Builders of small assembly and test machines pick up parts of a few grams to tens of grams and set them into nests or onto boards. The height of those parts varies, and a rigid gripper then crushes the part or misses it. They need a pneumatic parallel micro gripper that closes two jaws on the part, yields along its own axis when it meets an obstacle, and opens when the air is vented.

Grippers stand side by side on a flat vertical bracket. Each is held by two M3 screws, 15 mm apart along the jaw travel, which come through the bracket into M3 nuts and are tightened to 1.3 N·m. The air line ends in an M3 fitting. Users make their own fingers: each has a foot 3 mm wide, held by one M2.5 screw that enters up to 4 mm. Some customers forbid copper alloys, PTFE and silicone. Nobody will regrease the gripper.

| Need | Target or limit |
|---|---|
| Yearly volume | 5,000 |
| Stroke | 2 mm per jaw |
| Grip at 6 bar | 8 N per jaw |
| Part carried | 80 g |
| Opening force, vented | at least 1.5 N between the jaws |
| Static load on each jaw | 10 N and 0.1 N·m |
| Jaw play at the finger's screw | at most 0.03 mm |
| Axial yielding | at least 4 mm, at 3 to 7 N |
| Size, jaws open, without fingers and fitting | 30 mm along the jaw travel, 16 mm deep, 50 mm high |
| Mass | at most 25 g |
| Supply | filtered air, 4 to 8 bar |
| Surroundings | 5 to 60 °C, indoors |
| Duty | up to 4 cycles a second |
| Making cost, tools included | at most €40 |

---

Heights are measured from the tail's end, with the head fully out. x is the jaw travel and y the direction of the mounting screws.

**1. What the grip and the loads ask for**

Two jaws at 8 N and a friction of 0.2 hold 2 × 8 × 0.2 = 3.2 N, four times the weight of an 80 g part. The grip must come from 6 bar, while 8 bar sets the strength. A jaw must also bear 10 N acting 10 mm from its guides, which is the 0.1 N·m. An opening spring works against the grip, so its force counts in the piston's size.

**2. One piston and a wedge for both jaws**

Two small cylinders, one per jaw, would need two seals, and nothing would keep the jaws centred. Bell cranks would centre them, but add pivots and their play. I use one piston on the gripper's axis, with a vee in its nose that draws both jaws inward by their lugs.

The bore is 8 mm: 50.3 mm² × 0.6 MPa = 30 N. I allow 1 N for seal drag, which leaves 14.6 N per jaw. The ramps lean 35° from the axis. At a greased friction of 0.1 (5.7°):

- 35°: 14.6 / tan 40.7° = 17.0 N, less 4.5 N of spring = 12.5 N. The guides may take 4.5 N.
- 45°: 14.6 / tan 50.7° = 11.9 N, less 4.5 N = 7.4 N. That is too little before the guides take anything.
- A 6 mm bore at 35°: 17 N of thrust leaves 9.3 − 4.5 = 4.8 N. Too little.

A 25° ramp grips harder, but the jaws then push the piston home with only 2 × 3 × tan 19.3° = 2.1 N, against 3.4 N at 35°, both before friction in the guides. The piston stroke is 2 / tan 35° = 2.86 mm.

**3. Opening without air**

One coil spring lies between the jaws, in a pocket of each. It is of 0.35 mm stainless wire, 2.8 mm outside, with 24 active turns, and has a rate of 0.37 N/mm. It is squeezed 8 mm open and 12 mm closed, so it gives 3.0 and 4.5 N. It is meant to open the jaws and send the piston home through the ramps, without a spring on the piston; at a cautious seal drag it is too weak (section 10).

**4. Jaw guides that hold 0.03 mm at this cost**

A tee slot in the housing would need fine grinding, and ball guides would take much of the €40. Bought needle rollers, 2 × 18.8 mm, come hardened and ground to 0.002 mm. Two of them lie 5.5 mm apart. Each is sunk 1.2 mm into a cheek of the housing and stands 0.8 mm out into a groove of both jaws. Hardened pins resist wear; whether one greasing lasts at 4 cycles a second is to be tested.

The groove is 0.015 mm larger than the pin. With the jaw open, about 6.2 mm of groove is engaged, and tilting brings the total up-and-down play at the finger's screw to 0.02 mm. Machining scatters more than 0.015 mm, so jaws and housings are gauged and paired.

**5. Yielding: the whole head slides**

The head slides 5 mm in a flange that stays on the bracket. A square neck, 10 mm across flats, guides it and stops it turning; a shank of 7.96 mm runs in the flange's floor. The neck's play of 0.12 mm keeps it free when the acetal shrinks at 5 °C.

The spring stands round the shank, inside the flange. Between flange and head it would need 9 mm when compressed, where only 1.2 mm remains, and with guides as far apart as these the gripper would grow from 44.6 to 52.4 mm, past the limit. The spring is of 0.7 mm wire, 9.5 mm outside, with 7.5 active turns, and has a rate of 0.41 N/mm. Squeezed 9.7 to 14.7 mm, it gives 4 to 6 N.

Air enters the tail and passes up the hollow shank. A port in the fixed flange would need sliding seals, whose drag would spoil the yielding force. The price is a hose that moves with the head and needs 5 mm of slack.

**6. Screws through a plastic flange**

A screw at 1.3 N·m pulls 1.3 / (0.2 × 0.003) = 2,170 N. Under an M3 nut that is well over 100 MPa, far too much for acetal. Each screw therefore clamps a steel sleeve, 4.3 mm outside and 3.4 mm inside: 2,170 N / 5.4 mm² = 400 MPa in the wall. The chamfered end under the nut has 3.0 mm², so it sees 720 MPa. That calls for tempered 42CrMo4, which yields at about 900 MPa in thin bar; brass is forbidden anyway. The spring's well leaves no room for a thicker sleeve: 0.46 mm of acetal remains between them.

**7. Materials and processes at 5,000 a year**

- **Housing:** aluminium 6061-T6, turned from bar, milled and anodised. Shank, cylinder, plate and cheeks are one piece, so pins and bore stay in line. Its 2.5 cm³ weigh about 7 g; in steel they would weigh nearly 20 g and break the mass limit.
- **Flange:** acetal, injection moulded. It runs on anodised aluminium without bushes. Guide and bearing are moulded small and cut to size in one set-up.
- **Piston:** acetal, moulded with its wedge; lands and seal groove are turned. At 7.92 mm it stays free at 60 °C.
- **Jaws:** stainless steel 420, metal injection moulded. At 10,000 a year the mould replaces much milling; only grooves and thread are cut.
- **Cap:** acetal, moulded, with four catches and no screws.
- **Sleeves:** turned, knurled, zinc plated.
- **Bought:** needle rollers, polyurethane lip seal 8 × 4.8 × 2.55, DIN 471 ring 8 × 0.8. The springs are coiled from stainless steel 304 wire.

**8. Assembly**

1. Stretch the seal into the piston's groove, lips toward the tail, and grease it.
2. Push the piston down the greased bore. The channel takes the wedge's flats before the seal enters.
3. Grease the ramps and the jaws' grooves. Join the jaws with their spring between them, and lower them into the channel with their lugs in the vee.
4. Hold them down, push in both greased guide pins, and try the return.
5. Tilt the cap, hook it over one jaw's end, slide that jaw up to the other, level the cap over both, move it back to the middle and press it home. It shuts in the pins.
6. Press the sleeves into the flange from the bracket side.
7. Drop in the large spring, grease neck and shank, pass the shank through, press the head down and fit the ring.
8. Test for leaks at 8 bar, stroke at 4 bar and grip at 6 bar.

**9. Service**

- Taking off the ring frees the head from the flange.
- With the jaws pushed together, the cap comes off and frees pins, jaws and piston, so the seal can be changed.
- Jaws go back into the housing they were paired with.

**10. Check against the brief**

| Target | Verdict |
|---|---|
| 5,000 a year | Met by the choice of moulds, bar work and bought parts |
| 2 mm per jaw | Met in geometry: 2 mm, ended by a ridge in the vee. The full return depends on seal drag, to be tested |
| 8 N per jaw at 6 bar | Missed at a friction of 0.15, which leaves 5 to 6 N. At 0.1 the estimate is 8 N, with almost no margin, to be tested |
| 80 g part | To be tested with the grip; fourfold safety at 8 N |
| 1.5 N opening | Missed at the cautious drag, where the jaws stay shut. Of 3.0 N, a 1 N seal drag takes about 0.9 N and pin friction takes more, to be tested |
| 10 N and 0.1 N·m | To be tested. With the jaw open, the moment puts about 100 / 4.1 = 24 N on the pair of pins near each end of the engaged grooves; 4.1 mm is two thirds of their 6.2 mm |
| Play 0.03 mm | To be tested on each pair. At nominal size, jaw open, the finger's screw has 0.02 mm up and down and just under 0.03 mm sideways; the jaw's outermost end reaches about 0.04 mm |
| Yielding 4 mm at 3 to 7 N | Met on a straight push: 5 mm, 4 to 6 N from the spring. Jaws down, the head and an 80 g part add 0.9 N, so 4 mm takes 5.6 + 0.9 = 6.5 N; the spring's tolerance must be set to keep this under 7 N. Side load adds friction, to be tested |
| 30 × 16 × 50 mm | Met with the 8 mm bore: 25.8 × 14.3 × 44.6 mm. Open for the wider one, above all in depth |
| 25 g | Met with the 8 mm bore: about 19 g. What the wider one adds is to be worked out |
| M3 screws, nuts and fitting; M2.5 fingers | Met in size; the nut's seat at 720 MPa is to be tested |
| 4 to 8 bar | To be tested: stroke at 4 bar, leaks at 8 bar |
| 5 to 60 °C | Fits stay free by calculation: the piston loses 8 × 40 × 0.00009 = 0.03 of its 0.08 mm at 60 °C, the shank 8 × 15 × 0.00009 = 0.01 of its 0.04 mm at 5 °C; to be tested |
| 4 cycles a second | To be tested, with wear, on the first greasing alone |
| No copper alloys, PTFE, silicone | Met by the parts list and a lithium soap grease |
| €40 | Not costed; to be worked out before release. Moulded jaws, bought pins, the snap-on cap and the one-piece housing serve it |

Of these weak spots I accept only the pairing. The first two call for a change, the last two for the buyer's answer, which isn't in yet:

- Grip depends on the grease.
- Seal drag is uncertain. I allow 1 N, but a cautious estimate exceeds what the small spring delivers, and then the jaws stay shut. It is the first thing to measure. Before release the bore must be widened until 8 N of grip remains at a friction of 0.15 and the cautious drag, and the jaw spring made strong enough to leave 1.5 N between the jaws against the wider seal, which drags more. Both sizes have still to be worked out and shown to fit: the spring between the guide pins, the thicker neck between the nuts, and the flange in the 1.7 mm of depth that is left. The model doesn't have these changes yet: it still shows the 8 mm bore and the jaw spring of 0.35 mm wire.
- Pairing jaws and housings costs labour and complicates spares.
- The head turns about 1° and rocks about 0.13 mm at the jaws, each way, in its plastic guide. If the 0.03 mm of play counts from the bracket, this misses it, and the head needs a preloaded guide without play, since the jaws alone take nearly all of the 0.03 mm.
- The jaws have no wipers, so the gripper suits clean surroundings only. The brief says just "indoors"; if that includes dust, wipers must be added.

design.py (build123d, millimetres) builds the pieces and their assembly, and ends with product, the parts list, where each made piece names the folder of its shop programs. Its other words: bodies: what moves as one, the first standing still; joins: how the copies of a body hold; joints: a tree, each at 0 in the pose drawn; flexible: thin and springy; stops: copies that meet at the end of a range; followers: pushed along until they touch; springs: their two ends; order: each copy with the way it comes from, and how far; show: about six seconds of the product at work; stands: false if it is held, hung or bolted down; mounted: what a wall, door or bench holds; part_of: the larger machine; yearly: how many are made in a year; spec: the ratings, loads, sizes and flows of such a product; aside: pushed off its place meanwhile; drives: what moves each axis; tools: tool points with their payload.

FILE: design.py
"""Pneumatic parallel micro gripper, 8 mm bore, normally open, in a stroke-compensating flange.

Air enters the tail and lifts the piston. The vee in the piston's wedge draws both jaws together
by their lugs; a spring between the jaws opens them and sends the piston home.
Bore, seal, ramps, guide pins, neck and shank are greased for life (lithium soap, no PTFE or silicone).
"""
from math import atan, degrees, radians, tan

from build123d import *


# Axes
JAW_STROKE = 2
RAMP_ANGLE = 35  # from the piston's axis; with ramps and pins greased (friction 0.1) it leaves 8 N a jaw at 6 bar
RAMP_RISE = 1 / tan(radians(RAMP_ANGLE))
PISTON_STROKE = JAW_STROKE * RAMP_RISE
COMPENSATION = 5
DRAFT = 0.5  # on moulded walls
LEAN = tan(radians(DRAFT))
FLARE = 0.1  # at a parting line, so that a drafted wall has its size half way up

# Heights above the tail's end
FLANGE_Z = 2
STEP_Z = 18  # seat of the compensator spring
NECK_Z = 19  # 5 of the neck stay in the flange when the head is right out
BORE_Z = 20.2  # floor of the cylinder
PLATE_Z = 30.2
WAY_Z = 31.3  # floor of the wedge's way
CAP_Z = 31.5
CHANNEL_Z = 36.5  # 0.1 under the jaws, which lie on it while the pins go in
PIN_Z = 40.3
CHEEK_Z = 42.1

# Flange
FLANGE_L, FLANGE_T, FLANGE_H = 24, 14.3, 22
COLLAR_D, COLLAR_AF, COLLAR_CORNER_R = 15, 14, 1
WING_H, WING_TIP_H = 12, 6
FLANGE_R, FLANGE_FACE_R = 0.5, 0.4
HOLE_PITCH, HOLE_H = 15, 9.5
NUT_AF, NUT_DEPTH, NUT_CORNER_R = 5.7, 3, 0.2  # pocket for an ISO 4032 M3 nut
WELL_D, FLANGE_FLOOR = 9.7, 2  # room of the compensator spring
NECK_PLAY = 0.12  # across the guide's milled flats; still free when anodised, sleeved and at 5 C; the head turns 1 deg each way
GUIDE_D, GUIDE_CORNER_R = 12.7, 1.6  # the cutter's corners stand clear of the neck's
CORED_AF, CORED_BEARING_D, CORED_D = 9.6, 7.7, 3.7  # guide, shank bearing and sleeve seat as moulded
SEAT_MOUTH_D, NUT_MOUTH_R = 4.6, 0.15

SEAT_D, SLEEVE_BORE = 4.25, 3.4
SLEEVE_L = FLANGE_T - NUT_DEPTH
SLEEVE_D, KNURL_L = SEAT_D + 0.05, 2.5  # press fit, knurled next to the foot
FOOT_D, FOOT_H, FOOT_PLAY = 5.7, 1, 0.2  # bears on the machine, sunk flush in the flange

# Housing
HEAD_D, HEAD_W = 22, 12
CORE_D, CORE_W = 20.1, 10.1  # the head under the cap
CHEEK_CHAMFER, CHANNEL_CHAMFER = 0.4, 0.2
CHANNEL_W = 5.1  # the pins guide the jaws, and the cheeks stand clear
WAY_L, WAY_R = 11.6, 1.6  # the channel's deep middle, whose walls keep the wedge square to the jaws
NECK_D, NECK_AF = 12, 10
STEP_D = 9.5
SHANK_D, SHANK_UNDER = 8, 0.04
BORE_D = 8
MOUTH_D, MOUTH_Z, MOUTH_CONE = 8.5, 31.2, 0.7  # leads the seal's lip in
DUCT_D, DUCT_Z = 5, 8  # air way up the shank
DRILL_POINT = 140
PORT_D, PORT_PITCH, PORT_DEPTH = 3, 0.5, 4.5  # air port M3 x 0.5
CATCH_GROOVE_Z, CATCH_GROOVE_W, CATCH_GROOVE_DEPTH = CAP_Z + 0.3, 1.2, 0.5  # at the ends of both flats
CATCH_GROOVE_X, CATCH_RUNOUT_D = 3.3, 16  # the grooves run out before the cylinder's wall
LEAD = 0.3  # lead-in chamfers
EDGE = 0.1
ROOT_R = 0.2  # between neck and plate, and in the vee's root

# Retaining ring and its groove: DIN 471 8 x 0.8
RING_GROOVE_D, RING_GROOVE_W = 7.6, 0.9
RING_T, RING_BACK, RING_SHIFT = 0.8, 1.5, 0.35
EAR_REACH, EAR_W, EAR_TIP_W, EAR_GAP = 2.9, 3.2, 1.1, 1.3
EAR_HOLE_D, EAR_HOLE_X, EAR_HOLE_Y = 1.2, 1.6, 4.6

# Guide pins: needle rollers, pushed in flush with the spot faces, and shut in at both ends by the cap
PIN_D, PIN_L, PIN_CHAMFER = 2, 18.8, 0.2
PIN_SEAT_D = PIN_D + 0.01  # anodising closes it to a push fit
PIN_Y = 2.75
SPOT_D = 2.5  # spot face and countersink at both ends of each seat

# Piston and seal; heights from the piston's back
PISTON_D = BORE_D - 0.08  # turned; still free at 60 C
PISTON_L, LAND_H, HEEL_H = 15.6, 10.6, 1
CROWN_D, CROWN_H = PISTON_D - 2 * LEAD, 12.3  # left as moulded
SEAL_GROOVE_D, SEAL_GROOVE_W = 4.8, 3  # for a lip seal 8 x 4.8 x 2.55
WEDGE_L, WEDGE_T, WEDGE_H, WEDGE_R = 11, CHANNEL_W - 0.2, 4.2, 1.5
VEE_T, VEE_ROOT_W, VEE_ROOT_H = 3.2, 2.8, 11.4  # a pocket, whose side walls tie both ramps together
VEE_W = VEE_ROOT_W + 2 * (PISTON_L - VEE_ROOT_H) / RAMP_RISE
RIDGE_H = 2.5  # rises between the lugs and stops the closing jaws
PISTON_CORE_D, PISTON_CORE_H = 2.8, 9  # cored from the back
DISH_D = 6.4  # lets the air under the resting piston
SEAL_H, SEAL_BACK_D = 2.55, 7.7
SEAL_LIP_D, SEAL_INNER_D = 8.2, 4.6  # both lips as they stand free; squeezed only 11% for low drag, the air does the rest
SEAL_LIP, SEAL_EDGE, SEAL_WEB = 0.4, 0.25, 1.1

# Jaw; x from its inner face, heights from the guide pins
JAW_L, JAW_W = 10.1, 4.95
JAW_X = 2.8  # inner face from the axis when open; pushed right in, the jaws let the cap pass
JAW_TOP, JAW_BACK, JAW_BOTTOM = 4, 3.3, -3.7
PAD_X, FINGER_X = 3.1, 7.5
SLOT_W, SLOT_DEPTH = 3, 0.8  # locates the finger
FINGER_FACE = JAW_TOP - SLOT_DEPTH
FINGER_THREAD, FINGER_PITCH = 2.5, 0.45  # M2.5 for the finger's screw
JAW_CHAMFER, JAW_CORNER, GROOVE_MOUTH = 0.2, 0.5, 0.3
GUIDE_PLAY = 0.015  # groove over pin; jaws are gauged across their grooves, housings between their pins, and paired
JAW_BELLY, HOLLOW_W, HOLLOW_R = -1.5, 2.6, 0.5  # cored hollow that the tap runs out into
LUG_W, LUG_R = VEE_T - 0.4, 0.3
RELIEF_X = 5  # the wedge rises between lug and skirt
LUG_TIP = VEE_ROOT_W / 2 + JAW_STROKE - JAW_X  # lands between ramp and ridge at the end of the stroke
LUG_BOTTOM = BORE_Z + VEE_ROOT_H + PISTON_STROKE - PIN_Z
POCKET_D, POCKET_DEPTH, POCKET_H = 3, 5, 1.2  # seat of the jaw spring

# Cap; heights from the plate
CAP_H = 10.8
CAP_WALL = 0.8  # the least that acetal fills
CAP_CORNER_R, CAP_EDGE_R = 0.7, 0.2
BRIDGE_L, BRIDGE_EAVES, BRIDGE_CROWN, BRIDGE_EAVES_R = 6.2, 11.8, 13.1, 0.5
WINDOW_PLAY, SILL_PLAY = 0.2, 0.4
TRACK_PLAY, RIM_LEAD_H = 0.2, 0.6  # a side, round the jaws; height of the lead-in inside the rim
CATCH_PITCH, CATCH_W, CATCH_LAND, CATCH_BITE, CATCH_PLAY = 9.4, 2.4, 0.3, 0.4, 0.15
CATCH_H = CATCH_GROOVE_Z + CATCH_GROOVE_W - CATCH_PLAY - CAP_Z
CATCH_Y = CORE_W / 2 - CATCH_BITE
WINDOW_W = JAW_W + 2 * WINDOW_PLAY
SILL_H, CEILING_H = PIN_Z + JAW_BOTTOM - SILL_PLAY - CAP_Z, PIN_Z + JAW_BACK + WINDOW_PLAY - CAP_Z

# Springs: 4 to 6 N over the compensator's travel. The jaw spring gives 3 N open and 4.5 N closed: it sends the piston
# home with 2.6 N or more against a seal that drags about 1 N, which leaves the rated 1.5 N of return force between the jaws.
COMPENSATOR_SPRING = {"wire": 0.7, "outer": 9.5, "active_coils": 7.5, "free_length": 23.7,
                      "fitted_length": STEP_Z - FLANGE_Z - FLANGE_FLOOR}
JAW_SPRING = {"wire": 0.35, "outer": 2.8, "active_coils": 24, "free_length": 23.6,
              "fitted_length": 2 * (JAW_X + POCKET_DEPTH)}

# Places in the assembly
HOLE_Z = FLANGE_Z + HOLE_H
SEAT_Z = FLANGE_Z + FLANGE_FLOOR
STOP_H = NECK_Z - COMPENSATION - FLANGE_Z
SEAL_Z = BORE_Z + HEEL_H + SEAL_GROOVE_W - SEAL_H
SPRING_X, SPRING_Z = JAW_X + POCKET_DEPTH, PIN_Z + POCKET_H

ON_FLOOR = (Align.CENTER, Align.CENTER, Align.MIN)
UNDER_FLOOR = (Align.CENTER, Align.CENTER, Align.MAX)
ON_LINE = (Align.CENTER, Align.MIN)


def flatted(diameter, width, length=None, corner=0):
    """A circle cut to two flats, or to four if a length is given."""
    with BuildSketch() as outline:
        Circle(diameter / 2)
        Rectangle(length or 2 * diameter, width, mode=Mode.INTERSECT)
        if corner:
            fillet([v for v in outline.vertices() if abs(v.Y) > width / 4], corner)
    return outline.sketch


def at_height(z, outline):
    return Plane.XY.offset(z) * outline


def neck_guide(inset=0):
    """The outline in which the neck slides."""
    across = NECK_AF + NECK_PLAY - 2 * inset
    return flatted(GUIDE_D - 2 * inset, across, across, GUIDE_CORNER_R - inset)


def make_flange(machined=True):
    """Bolts to the machine and guides the housing by its neck and its shank. Guide, bearing and sleeve seats are cored small."""
    cored_guide, guide = at_height(STOP_H, flatted(NECK_D, CORED_AF, CORED_AF)), at_height(STOP_H, neck_guide())
    well_r, bearing_r = WELL_D / 2, CORED_BEARING_D / 2
    funnel = SHANK_D / 2 + LEAD - bearing_r
    collar = at_height(HOLE_H, flatted(COLLAR_D + FLARE, COLLAR_AF + FLARE, corner=COLLAR_CORNER_R))
    holes = [(side * HOLE_PITCH / 2, HOLE_H) for side in (-1, 1)]
    with BuildPart() as flange:
        # collar, drafted both ways from the mounting holes
        extrude(collar, amount=FLANGE_H - HOLE_H, taper=DRAFT)
        extrude(-collar.face(), amount=HOLE_H, taper=DRAFT)
        fillet(flange.faces().filter_by(Plane.XY).edges(), FLANGE_R)
        # wings
        with BuildPart() as wings:
            with BuildSketch(Plane.XZ) as outline:
                with BuildLine():
                    arcs = [ThreePointArc((-FLANGE_L / 2, HOLE_H + side * WING_TIP_H / 2), (0, HOLE_H + side * WING_H / 2),
                                          (FLANGE_L / 2, HOLE_H + side * WING_TIP_H / 2)) for side in (1, -1)]
                    Line(arcs[0] @ 0, arcs[1] @ 0)
                    Line(arcs[0] @ 1, arcs[1] @ 1)
                make_face()
                fillet(outline.vertices(), FLANGE_R)
            extrude(amount=FLANGE_T / 2, both=True)
            fillet(wings.faces().filter_by(Plane.XZ).edges(), FLANGE_FACE_R)
        fillet(flange.edges(Select.NEW), FLANGE_R)
        # square guide, whose floor ends the compensator's travel
        extrude(cored_guide, amount=FLANGE_H, taper=-DRAFT, mode=Mode.SUBTRACT)
        # spring well and shank bearing
        with BuildSketch(Plane.XZ):
            Polygon((0, 0), (bearing_r, 0), (bearing_r, FLANGE_FLOOR - funnel), (bearing_r + funnel, FLANGE_FLOOR),
                    (well_r, FLANGE_FLOOR), (well_r + LEAN * (FLANGE_H - FLANGE_FLOOR), FLANGE_H), (0, FLANGE_H), align=None)
        revolve(axis=Axis.Z, mode=Mode.SUBTRACT)
        # nut pockets, sleeve seats and recesses for the sleeves' feet
        with BuildSketch(Plane.XZ.offset(FLANGE_T / 2)) as pockets:
            with Locations(holes):
                RegularPolygon(NUT_AF / 2, 6, major_radius=False, rotation=30)
            fillet(pockets.vertices(), NUT_CORNER_R)
        extrude(amount=-NUT_DEPTH, mode=Mode.SUBTRACT)
        fillet(flange.faces().sort_by(Axis.Y)[0].inner_wires().edges(), NUT_MOUTH_R)
        with Locations(Plane.XZ.offset(FLANGE_T / 2 - NUT_DEPTH)):
            with Locations(holes):
                Cone(CORED_D / 2 - LEAN * SLEEVE_L, CORED_D / 2, SLEEVE_L, align=UNDER_FLOOR, mode=Mode.SUBTRACT)
                Cone(0, SEAT_MOUTH_D / 2, SEAT_MOUTH_D / 2, align=UNDER_FLOOR, mode=Mode.SUBTRACT)
        with Locations([Plane((x, FLANGE_T / 2 - FOOT_H, z), z_dir=(0, 1, 0)) for x, z in holes]):
            Cylinder((FOOT_D + FOOT_PLAY) / 2, FOOT_H, align=ON_FLOOR, mode=Mode.SUBTRACT)
            if machined:
                CounterSinkHole(SEAT_D / 2, SEAT_D / 2 + LEAD, counter_sink_angle=90)
        # guide and bearing are cut to size in one set-up
        if machined:
            extrude(guide, amount=FLANGE_H, mode=Mode.SUBTRACT)
            chamfer(flange.faces().sort_by(Axis.Z)[-1].inner_wires()[0].edges(), LEAD)
            Hole(SHANK_D / 2)
    return flange.part


def make_sleeve():
    """Takes the mounting screw's clamping force off the plastic, and spreads it on the machine with its foot."""
    with BuildPart() as sleeve:
        Cylinder(SLEEVE_D / 2, SLEEVE_L, align=ON_FLOOR)
        Cylinder(FOOT_D / 2, FOOT_H, align=ON_FLOOR)
        Hole(SLEEVE_BORE / 2)
        chamfer(sleeve.faces().sort_by(Axis.Z)[-1].edges(), EDGE)
    return sleeve.part


def make_housing():
    """Shank, cylinder, plate and guide cheeks in one piece."""
    shank_r, core_r = (SHANK_D - SHANK_UNDER) / 2, (PORT_D - PORT_PITCH) / 2
    point = (DUCT_D / 2 - core_r) / tan(radians(DRILL_POINT / 2))
    with BuildPart() as housing:
        # turned outside
        with BuildSketch(Plane.XZ) as outside:
            Polygon((0, 0), (shank_r - LEAD, 0), (shank_r, LEAD), (shank_r, STEP_Z), (STEP_D / 2, STEP_Z),
                    (STEP_D / 2, NECK_Z), (NECK_D / 2 - LEAD, NECK_Z), (NECK_D / 2, NECK_Z + LEAD), (NECK_D / 2, PLATE_Z),
                    (HEAD_D / 2 - EDGE, PLATE_Z), (HEAD_D / 2, PLATE_Z + EDGE), (HEAD_D / 2, CAP_Z - EDGE),
                    (HEAD_D / 2 - EDGE, CAP_Z), (CORE_D / 2, CAP_Z), (CORE_D / 2, CHEEK_Z - EDGE),
                    (CORE_D / 2 - EDGE, CHEEK_Z), (0, CHEEK_Z), align=None)
            fillet(outside.vertices().sort_by_distance((NECK_D / 2, PLATE_Z))[0], ROOT_R)
            with Locations((RING_GROOVE_D / 2, FLANGE_Z - RING_GROOVE_W)):
                Rectangle(SHANK_D, RING_GROOVE_W, align=Align.MIN, mode=Mode.SUBTRACT)
        revolve(axis=Axis.Z)
        # port, air way and cylinder
        with BuildSketch(Plane.XZ):
            Polygon((0, 0), (PORT_D / 2 + EDGE, 0), (PORT_D / 2, EDGE), (PORT_D / 2, PORT_DEPTH), (core_r, PORT_DEPTH),
                    (core_r, DUCT_Z - point), (DUCT_D / 2, DUCT_Z), (DUCT_D / 2, BORE_Z), (BORE_D / 2, BORE_Z),
                    (BORE_D / 2, MOUTH_Z - MOUTH_CONE), (MOUTH_D / 2, MOUTH_Z), (MOUTH_D / 2, CHEEK_Z - LEAD),
                    (MOUTH_D / 2 + LEAD / 2, CHEEK_Z), (0, CHEEK_Z), align=None)
        revolve(axis=Axis.Z, mode=Mode.SUBTRACT)
        # flats of the neck, the plate and the cheeks
        for low, high, length, width in ((NECK_Z, PLATE_Z, NECK_AF, NECK_AF), (PLATE_Z, CAP_Z, 2 * HEAD_D, HEAD_W),
                                         (CAP_Z, CHEEK_Z, 2 * HEAD_D, CORE_W)):
            with BuildSketch(Plane.XY.offset(low)):
                Circle(2 * HEAD_D)
                Rectangle(length, width, mode=Mode.SUBTRACT)
            extrude(amount=high - low, mode=Mode.SUBTRACT)
        chamfer(housing.edges().filter_by(Axis.X).group_by(Axis.Z)[-1], CHEEK_CHAMFER)
        upright = housing.edges().filter_by(Axis.Z).group_by(Axis.Y)
        chamfer(upright[0] + upright[-1], EDGE)
        # jaw channel
        with BuildSketch(Plane.YZ):
            Polygon((0, CHANNEL_Z), (CHANNEL_W / 2, CHANNEL_Z), (CHANNEL_W / 2, CHEEK_Z - CHANNEL_CHAMFER),
                    (CHANNEL_W / 2 + CHANNEL_CHAMFER, CHEEK_Z), (0, CHEEK_Z), align=None)
            mirror(about=Plane.YZ)
        extrude(amount=HEAD_D, both=True, mode=Mode.SUBTRACT)
        # way for the wedge
        with BuildSketch(Plane.XY.offset(WAY_Z)):
            RectangleRounded(WAY_L, CHANNEL_W, WAY_R)
        extrude(amount=CHANNEL_Z - WAY_Z, mode=Mode.SUBTRACT)
        # grooves for the cap's catches
        with BuildSketch(Plane.XY.offset(CATCH_GROOVE_Z)):
            with GridLocations(2 * CATCH_GROOVE_X + CORE_D, CORE_W + CATCH_RUNOUT_D - 2 * CATCH_GROOVE_DEPTH, 2, 2):
                SlotCenterToCenter(CORE_D, CATCH_RUNOUT_D)
        extrude(amount=CATCH_GROOVE_W, mode=Mode.SUBTRACT)
        # pin seats, spot-faced and countersunk at both ends
        with Locations([Plane((end * PIN_L / 2, side * PIN_Y, PIN_Z), z_dir=(end, 0, 0)) for end in (-1, 1) for side in (-1, 1)]):
            CounterSinkHole(PIN_SEAT_D / 2, SPOT_D / 2, PIN_L / 2, counter_sink_angle=90)
    return housing.part


def make_piston(stock=0):
    """Piston and wedge in one piece. Stock is left on the lands and in the seal's groove, which are turned."""
    outer_r, root_r, core_r = PISTON_D / 2 + stock, SEAL_GROOVE_D / 2 + stock, PISTON_CORE_D / 2
    heel, land = HEEL_H + stock, HEEL_H + SEAL_GROOVE_W - stock
    with BuildPart() as piston:
        # wedge, with a lead-in for the channel
        with BuildSketch(Plane.XY.offset(PISTON_L)):
            RectangleRounded(WEDGE_L, WEDGE_T, WEDGE_R)
        extrude(amount=-WEDGE_H)
        chamfer(piston.edges().group_by(Axis.Z)[0], LEAD)
        with BuildSketch(Plane.XZ) as section:
            Polygon((core_r, LEAD), (DISH_D / 2, 0), (CROWN_D / 2, 0), (outer_r, LEAD + stock), (outer_r, heel), (root_r, heel),
                    (root_r, land), (outer_r, land), (outer_r, LAND_H - stock), (CROWN_D / 2, LAND_H + LEAD),
                    (CROWN_D / 2, CROWN_H), (0, CROWN_H), (0, PISTON_CORE_H), (core_r - LEAN * PISTON_CORE_H, PISTON_CORE_H),
                    align=None)
            fillet(section.vertices().sort_by_distance((core_r, PISTON_CORE_H))[0], core_r / 2)
        revolve(axis=Axis.Z)
        # vee, with the ridge along its root, between drafted side walls
        with BuildPart(mode=Mode.SUBTRACT):
            with BuildSketch(Plane.XZ) as vee:
                Polygon((-VEE_ROOT_W / 2, VEE_ROOT_H), (VEE_ROOT_W / 2, VEE_ROOT_H), (VEE_W / 2, PISTON_L),
                        (-VEE_W / 2, PISTON_L), align=None)
                with Locations((0, VEE_ROOT_H)):
                    Rectangle(2 * (JAW_X - JAW_STROKE), RIDGE_H, align=ON_LINE, mode=Mode.SUBTRACT)
                chamfer(vee.vertices().group_by(Axis.Y)[1], LEAD)
                fillet(vee.vertices().group_by(Axis.Y)[0], ROOT_R)
            extrude(amount=WEDGE_T, both=True)
            with BuildSketch(Plane.XY.offset(VEE_ROOT_H)):
                Rectangle(WEDGE_L, VEE_T)
            extrude(amount=PISTON_L, taper=-DRAFT, mode=Mode.INTERSECT)
        fillet(piston.faces().sort_by(Axis.Z)[-1].inner_wires()[0].edges(), LUG_R)
    return piston.part


def make_seal():
    """Lip seal, open toward the port."""
    root, back, inner, lip = SEAL_GROOVE_D / 2, SEAL_BACK_D / 2, SEAL_INNER_D / 2, SEAL_LIP_D / 2
    web = SEAL_H - SEAL_WEB
    with BuildPart() as seal:
        with BuildSketch(Plane.XZ):
            Polygon((inner, SEAL_EDGE), (root, 0), (inner + SEAL_LIP, 0), (root + SEAL_LIP, web), (back - SEAL_LIP, web),
                    (lip - SEAL_LIP, 0), (lip - SEAL_EDGE, 0), (lip, SEAL_EDGE), (back, web), (back, SEAL_H), (root, SEAL_H),
                    (root, web), align=None)
        revolve(axis=Axis.Z)
    return seal.part


def jaw_hollow():
    """The roof of the hollow in the jaw's underside."""
    with BuildSketch() as roof:
        with Locations((FINGER_X, 0)):
            RectangleRounded(SLOT_W, HOLLOW_W, HOLLOW_R)
    return at_height(JAW_BELLY, roof.sketch)


def make_jaw(stock=0, tapped=True):
    """Slides on both guide pins, and its lug lies in the piston's vee. Stock is left in the grooves."""
    slot_in, slot_out = FINGER_X - SLOT_W / 2, FINGER_X + SLOT_W / 2
    groove_r, hollow = (PIN_D + GUIDE_PLAY) / 2, jaw_hollow()
    with BuildPart() as jaw:
        with BuildSketch(Plane.XZ) as side:
            Polygon((0, JAW_BELLY), (RELIEF_X, JAW_BELLY), (RELIEF_X, JAW_BOTTOM), (JAW_L, JAW_BOTTOM), (JAW_L, JAW_TOP),
                    (slot_out, JAW_TOP), (slot_out, FINGER_FACE), (slot_in, FINGER_FACE), (slot_in, JAW_TOP),
                    (PAD_X, JAW_TOP), (PAD_X, JAW_BACK), (0, JAW_BACK), align=None)
            fillet(side.vertices().sort_by_distance((RELIEF_X, JAW_BELLY))[0], HOLLOW_R)
            fillet([v for v in side.vertices() if v.X > EDGE and 0 < v.Y < JAW_TOP - EDGE], EDGE)
        extrude(amount=JAW_W / 2, both=True)
        chamfer(jaw.faces().filter_by(Plane.XZ).edges(), JAW_CHAMFER)
        # edges of both ribs
        with BuildSketch(Plane.XZ) as ribs:
            add(side.sketch_local)
            chamfer(ribs.vertices().group_by(Axis.Y)[-1], EDGE)
        extrude(amount=JAW_W, both=True, mode=Mode.INTERSECT)
        # corners of the outer end
        with BuildSketch() as plan:
            Rectangle(JAW_L, JAW_W, align=(Align.MIN, Align.CENTER))
            chamfer(plan.vertices().group_by(Axis.X)[-1], JAW_CORNER)
        extrude(amount=JAW_L, both=True, mode=Mode.INTERSECT)
        # lug, with a rounded toe
        with BuildSketch(Plane.XZ) as lug:
            Polygon((0, LUG_BOTTOM), (LUG_TIP, LUG_BOTTOM), (LUG_TIP + (JAW_BELLY - LUG_BOTTOM) / RAMP_RISE, JAW_BELLY),
                    (0, JAW_BELLY), align=None)
            fillet(lug.vertices().group_by(Axis.Y)[0], LUG_R)
        extrude(amount=LUG_W / 2, both=True)
        # guide grooves, with a lead-in at both ends
        for end, mouth in ((Plane.YZ.offset(JAW_L), GROOVE_MOUTH), (-Plane.YZ, JAW_CHAMFER)):
            with Locations(end):
                with Locations((-PIN_Y, 0), (PIN_Y, 0)):
                    CounterSinkHole(groove_r - stock, groove_r + mouth, counter_sink_angle=90)
        # hollow under the finger thread
        extrude(hollow, amount=JAW_BOTTOM - JAW_BELLY, mode=Mode.SUBTRACT)
        # spring pocket
        with Locations(Plane((0, 0, POCKET_H), z_dir=(-1, 0, 0))):
            CounterSinkHole(POCKET_D / 2, POCKET_D / 2 + EDGE, POCKET_DEPTH, counter_sink_angle=90)
        if tapped:
            with Locations((FINGER_X, 0, FINGER_FACE)):
                Hole(FINGER_THREAD / 2)
    return jaw.part


def cap_rim(inset=0):
    """The cap's outline where it stands on the plate."""
    more = FLARE - 2 * inset
    return flatted(HEAD_D + more, HEAD_W + more, corner=CAP_CORNER_R - inset / 2)


def make_cap():
    """Shuts in the guide pins and bridges the gap between the jaws."""
    outside, inside = cap_rim(), cap_rim(CAP_WALL)
    wall_y = (HEAD_W + FLARE) / 2 - CAP_WALL
    with BuildPart() as cap:
        extrude(outside, amount=2 * CAP_H, taper=DRAFT)
        # arch of the bridge
        with BuildSketch(Plane.YZ):
            with BuildLine():
                arch = ThreePointArc((-HEAD_W / 2, BRIDGE_EAVES), (0, BRIDGE_CROWN), (HEAD_W / 2, BRIDGE_EAVES))
                Polyline(arch @ 1, (HEAD_W, 0), (-HEAD_W, 0), arch @ 0)
            make_face()
        extrude(amount=HEAD_D, both=True, mode=Mode.INTERSECT)
        # both ends come down to the wall's height
        with BuildSketch(Plane.XZ):
            with Locations([(side * (BRIDGE_L + HEAD_D) / 2, CAP_H) for side in (1, -1)]):
                RectangleRounded(HEAD_D, CAP_H, CAP_EDGE_R, align=ON_LINE)
        extrude(amount=HEAD_W, both=True, mode=Mode.SUBTRACT)
        fillet(cap.edges().filter_by(Axis.X).group_by(Axis.Z)[-1], BRIDGE_EAVES_R)
        upper = cap.edges().filter_by_position(Axis.Z, CAP_H - EDGE, BRIDGE_CROWN)
        eaves = upper.filter_by_position(Axis.X, -EDGE, EDGE)
        fillet(upper - upper.filter_by(Axis.Y) - eaves, CAP_EDGE_R)
        extrude(inside, amount=CAP_H, taper=DRAFT, mode=Mode.SUBTRACT)
        # lead-in for cheeks and pins
        rim = cap.faces().sort_by(Axis.Z)[0]
        chamfer(rim.inner_wires()[0].edges(), LEAD, RIM_LEAD_H, reference=rim)
        # way for the jaws
        with BuildSketch(Plane.YZ):
            with Locations((0, SILL_H)):
                RectangleRounded(WINDOW_W, CEILING_H - SILL_H, CAP_EDGE_R, align=ON_LINE)
        extrude(amount=HEAD_D, both=True, mode=Mode.SUBTRACT)
        # shallow tracks in the end walls pass over the jaws when these are pushed right in
        with BuildSketch() as track:
            Rectangle(2 * (JAW_L + TRACK_PLAY), JAW_W + 2 * TRACK_PLAY)
            chamfer(track.vertices(), JAW_CORNER + TRACK_PLAY / 2)
        extrude(amount=CAP_H, mode=Mode.SUBTRACT)
        with BuildSketch():
            offset(track.sketch, LEAD, kind=Kind.INTERSECTION)
        extrude(amount=RIM_LEAD_H, taper=degrees(atan(LEAD / RIM_LEAD_H)), mode=Mode.SUBTRACT)
        # two catches on each long wall, with a lead-in from below
        with BuildSketch(Plane.YZ.offset(-CATCH_PITCH / 2), Plane.YZ.offset(CATCH_PITCH / 2)):
            Polygon((wall_y, 0), (wall_y + CAP_WALL / 2, 0), (wall_y + CAP_WALL / 2, CATCH_H), (CATCH_Y, CATCH_H),
                    (CATCH_Y, CATCH_H - CATCH_LAND), align=None)
            mirror(about=Plane.YZ)
        extrude(amount=CATCH_W / 2, dir=(1, 0, 0), both=True)
    return cap.part


def make_guide_pin():
    with BuildPart() as pin:
        Cylinder(PIN_D / 2, PIN_L, align=ON_FLOOR)
        chamfer(pin.edges().filter_by(GeomType.CIRCLE), PIN_CHAMFER)
    return pin.part


def make_retaining_ring():
    bore_r, root, tip = RING_GROOVE_D / 2, EAR_GAP / 2 + EAR_W, EAR_GAP / 2 + EAR_TIP_W
    with BuildPart() as ring:
        with BuildSketch():
            Circle(bore_r + EAR_REACH)
            Polygon((-root, -bore_r / 2), (-tip, -bore_r - EAR_REACH), (tip, -bore_r - EAR_REACH), (root, -bore_r / 2),
                    align=None, mode=Mode.INTERSECT)
            with Locations((0, RING_SHIFT)):
                Circle(bore_r + RING_BACK - RING_SHIFT)
            Circle(bore_r, mode=Mode.SUBTRACT)
            Rectangle(EAR_GAP, RING_GROOVE_D, align=(Align.CENTER, Align.MAX), mode=Mode.SUBTRACT)
            with Locations((-EAR_HOLE_X, -EAR_HOLE_Y), (EAR_HOLE_X, -EAR_HOLE_Y)):
                Circle(EAR_HOLE_D / 2, mode=Mode.SUBTRACT)
        extrude(amount=RING_T)
    return ring.part


def coil(sizes):
    """The room that a coil spring takes as fitted."""
    with BuildPart() as spring:
        Cylinder(sizes["outer"] / 2, sizes["fitted_length"], align=ON_FLOOR)
        Hole(sizes["outer"] / 2 - sizes["wire"])
    return spring.part


def make_compensator_spring():
    return coil(COMPENSATOR_SPRING)


def make_jaw_spring():
    return coil(JAW_SPRING)


if __name__ == "__main__":
    jaw, sleeve, pin = make_jaw(), make_sleeve(), make_guide_pin()
    assembly = Compound(children=[
        Location((0, 0, FLANGE_Z)) * make_flange(),  # Flange-1
        *[Location((side * HOLE_PITCH / 2, FLANGE_T / 2, HOLE_Z), (90, 0, 0)) * sleeve for side in (-1, 1)],  # Sleeve
        Location((0, 0, SEAT_Z)) * make_compensator_spring(),  # Compensator spring-1
        Location((0, 0, 0)) * make_housing(),  # Housing-1
        Location((0, 0, FLANGE_Z - RING_T)) * make_retaining_ring(),  # Retaining ring-1
        Location((0, 0, BORE_Z)) * make_piston(),  # Piston-1
        Location((0, 0, SEAL_Z)) * make_seal(),  # Seal-1
        Location((-JAW_X, 0, PIN_Z), (0, 0, 180)) * jaw,  # Jaw-1
        Location((JAW_X, 0, PIN_Z)) * jaw,  # Jaw-2
        Location((-SPRING_X, 0, SPRING_Z), (0, 90, 0)) * make_jaw_spring(),  # Jaw spring-1
        *[Location((-PIN_L / 2, side * PIN_Y, PIN_Z), (0, 90, 0)) * pin for side in (-1, 1)],  # Guide pin
        Location((0, 0, CAP_Z)) * make_cap(),  # Cap-1
    ])

product = {
    "name": "Pneumatic parallel micro gripper, 8 mm bore, normally open, with stroke compensation",
    "yearly": 5000,
    "pieces": {
        "Flange": {"folder": "flange", "material": "acetal (POM)", "finish": "#dcdddd plastic"},
        "Sleeve": {"folder": "sleeve", "material": "alloy steel 42CrMo4", "finish": "zinc steel"},  # tempered bar, as sold
        "Compensator spring": {"folder": "compensator_spring", "material": "stainless steel 304", "finish": "stainless steel"},
        "Housing": {"folder": "housing", "material": "aluminium 6061-T6", "finish": "anodised aluminium",
                    "threads": [{"male": False, "d": PORT_D, "pitch": PORT_PITCH, "from": [0, 0, 0], "to": [0, 0, PORT_DEPTH]}]},
        "Piston": {"folder": "piston", "material": "acetal (POM)", "finish": "white plastic"},
        "Jaw": {"folder": "jaw", "material": "stainless steel 420", "finish": "stainless steel",
                "threads": [{"male": False, "d": FINGER_THREAD, "pitch": FINGER_PITCH,
                             "from": [FINGER_X, 0, FINGER_FACE], "to": [FINGER_X, 0, JAW_BELLY]}]},
        "Jaw spring": {"folder": "jaw_spring", "material": "stainless steel 304", "finish": "stainless steel"},
        "Cap": {"folder": "cap", "material": "acetal (POM)", "finish": "#0091dc plastic"},
        "Guide pin": {"bought": "needle roller 2 x 18.8, hardened and ground, grade 0/-0.002", "material": "bearing steel 100Cr6", "finish": "steel"},
        "Seal": {"bought": "pneumatic piston lip seal 8 x 4.8 x 2.55, polyurethane 80 Shore A, light preload", "material": "TPU", "finish": "black rubber"},
        "Retaining ring": {"bought": "DIN 471 circlip 8 x 0.8", "material": "spring steel", "finish": "steel", "flexible": True},
    },
    "bodies": {
        "flange": ["Flange-1", "Sleeve-1", "Sleeve-2", "Compensator spring-1"],
        "head": ["Housing-1", "Retaining ring-1", "Guide pin-1", "Guide pin-2", "Cap-1"],
        "piston": ["Piston-1", "Seal-1"],
        "left jaw": ["Jaw-1", "Jaw spring-1"],
        "right jaw": ["Jaw-2"],
    },
    "joins": [
        ["Sleeve-1", "Flange-1", "press"], ["Sleeve-2", "Flange-1", "press"],
        ["Cap-1", "Housing-1", "snap"],
        ["Retaining ring-1", "Housing-1", "snap"],  # spread with pliers, it springs into its groove
    ],
    "joints": [
        {"name": "compensator", "type": "slide", "on": "flange", "moves": "head", "at": [0, 0, NECK_Z], "axis": [0, 0, -1],
         "range": [0, COMPENSATION]},
        {"name": "piston", "type": "slide", "on": "head", "moves": "piston", "at": [0, 0, PLATE_Z], "axis": [0, 0, 1],
         "range": [0, PISTON_STROKE]},
        # Air moves each jaw 2; with the piston vented a hand can push it 0.8 further, to fit or take off the cap
        {"name": "left jaw", "type": "slide", "on": "head", "moves": "left jaw", "at": [-SPRING_X, 0, PIN_Z], "axis": [1, 0, 0],
         "range": [0, JAW_STROKE]},
        {"name": "right jaw", "type": "slide", "on": "head", "moves": "right jaw", "at": [SPRING_X, 0, PIN_Z], "axis": [-1, 0, 0],
         "range": [0, JAW_STROKE]},
    ],
    "stops": [
        {"joint": "compensator", "at": 0, "between": ["Retaining ring-1", "Flange-1"]},
        {"joint": "compensator", "at": COMPENSATION, "between": ["Housing-1", "Flange-1"]},
        {"joint": "piston", "at": 0, "between": ["Piston-1", "Housing-1"]},
        {"joint": "piston", "at": PISTON_STROKE, "between": ["Piston-1", "Jaw-1"]},
        {"joint": "left jaw", "at": 0, "between": ["Jaw-1", "Piston-1"]},
        {"joint": "right jaw", "at": 0, "between": ["Jaw-2", "Piston-1"]},
    ],
    "followers": [
        {"joint": "left jaw", "between": ["Jaw-1", "Piston-1"], "toward": -1},
        {"joint": "right jaw", "between": ["Jaw-2", "Piston-1"], "toward": -1},
    ],
    "springs": [
        {"copy": "Compensator spring-1", "from": ["flange", [0, 0, SEAT_Z]], "to": ["head", [0, 0, STEP_Z]]},
        {"copy": "Jaw spring-1", "from": ["left jaw", [-SPRING_X, 0, SPRING_Z]], "to": ["right jaw", [SPRING_X, 0, SPRING_Z]]},
    ],
    # Supply: air at 4 to 8 bar from the machine's 3/2 valve, through the M3 port. There are no cables, boards or sensors.
    "drives": [{"joint": "piston", "by": ["Housing-1", "Piston-1"], "rated": 30, "peak": 40, "speed": 1200, "brake": False}],
    # The two fingers share a part of 80 g, a quarter of what their grip holds by friction.
    "tools": [{"on": copy, "at": [side * (JAW_X + FINGER_X), 0, PIN_Z + FINGER_FACE], "payload_kg": 0.04}
              for copy, side in (("Jaw-1", -1), ("Jaw-2", 1))],
    "order": [
        {"put": ["Flange-1"]},
        {"put": ["Sleeve-1", "Sleeve-2"], "from": [0, 1, 0], "travel": 16},
        {"put": ["Compensator spring-1"], "from": [0, 0, 1], "travel": 24},
        {"group": "gripper", "steps": [
            {"put": ["Housing-1"]},
            {"group": "sealed piston", "steps": [
                {"put": ["Piston-1"]},
                {"put": ["Seal-1"], "from": [0, 0, -1], "travel": 6},
            ]},
            # The channel takes the wedge's flats before the seal enters the bore.
            {"put": ["@sealed piston"], "from": [0, 0, 1], "travel": 24},
            {"group": "jaws", "steps": [
                {"put": ["Jaw-1"]},
                {"put": ["Jaw spring-1"], "from": [1, 0, 0], "travel": 10},
                {"put": ["Jaw-2"], "from": [1, 0, 0], "travel": 12},
            ]},
            # One arm holds both jaws by their finger slots, down on the channel's floor, while the other pushes the pins in.
            {"put": ["@jaws"], "from": [0, 0, 1], "travel": 12},
            {"put": ["Guide pin-1", "Guide pin-2"], "from": [1, 0, 0], "travel": 24},
            # The cap itself pushes the jaws in, with 5 N: tilted 5 deg, its rim hooks over one jaw's end and slides that jaw up to
            # the other; it is levelled over both, moved back to the middle and pressed home. Only that last move is listed
            {"put": ["Cap-1"], "from": [0, 0, 1], "travel": 15, "aside": {"Jaw-1": [JAW_X, 0, 0], "Jaw-2": [-JAW_X, 0, 0]}},
        ]},
        {"put": ["@gripper"], "from": [0, 0, 1], "travel": 34},
        {"put": ["Retaining ring-1"], "from": [0, 0, -1], "travel": 4},
    ],
    "show": [
        {"move": {"compensator": COMPENSATION}, "seconds": 1},
        {"move": {"piston": PISTON_STROKE}, "seconds": 1},
        {"move": {"compensator": 0}, "seconds": 1},
        {"move": {"compensator": COMPENSATION}, "seconds": 1},
        {"move": {"piston": 0}, "seconds": 1},
        {"move": {"compensator": 0}, "seconds": 1},
    ],
    "stands": False,
    "mounted": ["Flange-1"],
    "part_of": "pick-and-place handling unit",
    "spec": {
        "size": [2 * (JAW_X + JAW_L), FLANGE_T, CAP_Z + BRIDGE_CROWN],
        "grams": 19,
        "mates": [["Housing-1", "M3"], ["Jaw-1", "M2.5"], ["Jaw-2", "M2.5"], ["Flange-1", "holes 15"]],
        # Both jaws push at once, so each has half of the piston's 30 N
        "work": [{"drive": "piston", "by": "fluid", "out": out, "travel": JAW_STROKE, "newtons": 8, "rated": 15}
                 for out in ("left jaw", "right jaw")],
        # Each jaw bears 10 N along the axis, and 0.1 N m: 10 N across a finger 10 long.
        "loads": [{"in": "Housing-1", "bar": 8},
                  *[{"on": copy, "newtons": 10, "way": way, "at": [side * (JAW_X + FINGER_X), 0, PIN_Z + height]}
                    for copy, side in (("Jaw-1", -1), ("Jaw-2", 1))
                    for way, height in (([0, 0, -1], FINGER_FACE), ([0, 1, 0], 10), ([side, 0, 0], 10))]],
        # The air way ends under the piston, and vents back through the same port
        "flows": [{"of": "air", "bar": 8, "in": [0, 0, 1], "out": [0, 0, BORE_Z - 1], "bore": 2}],
    },
}
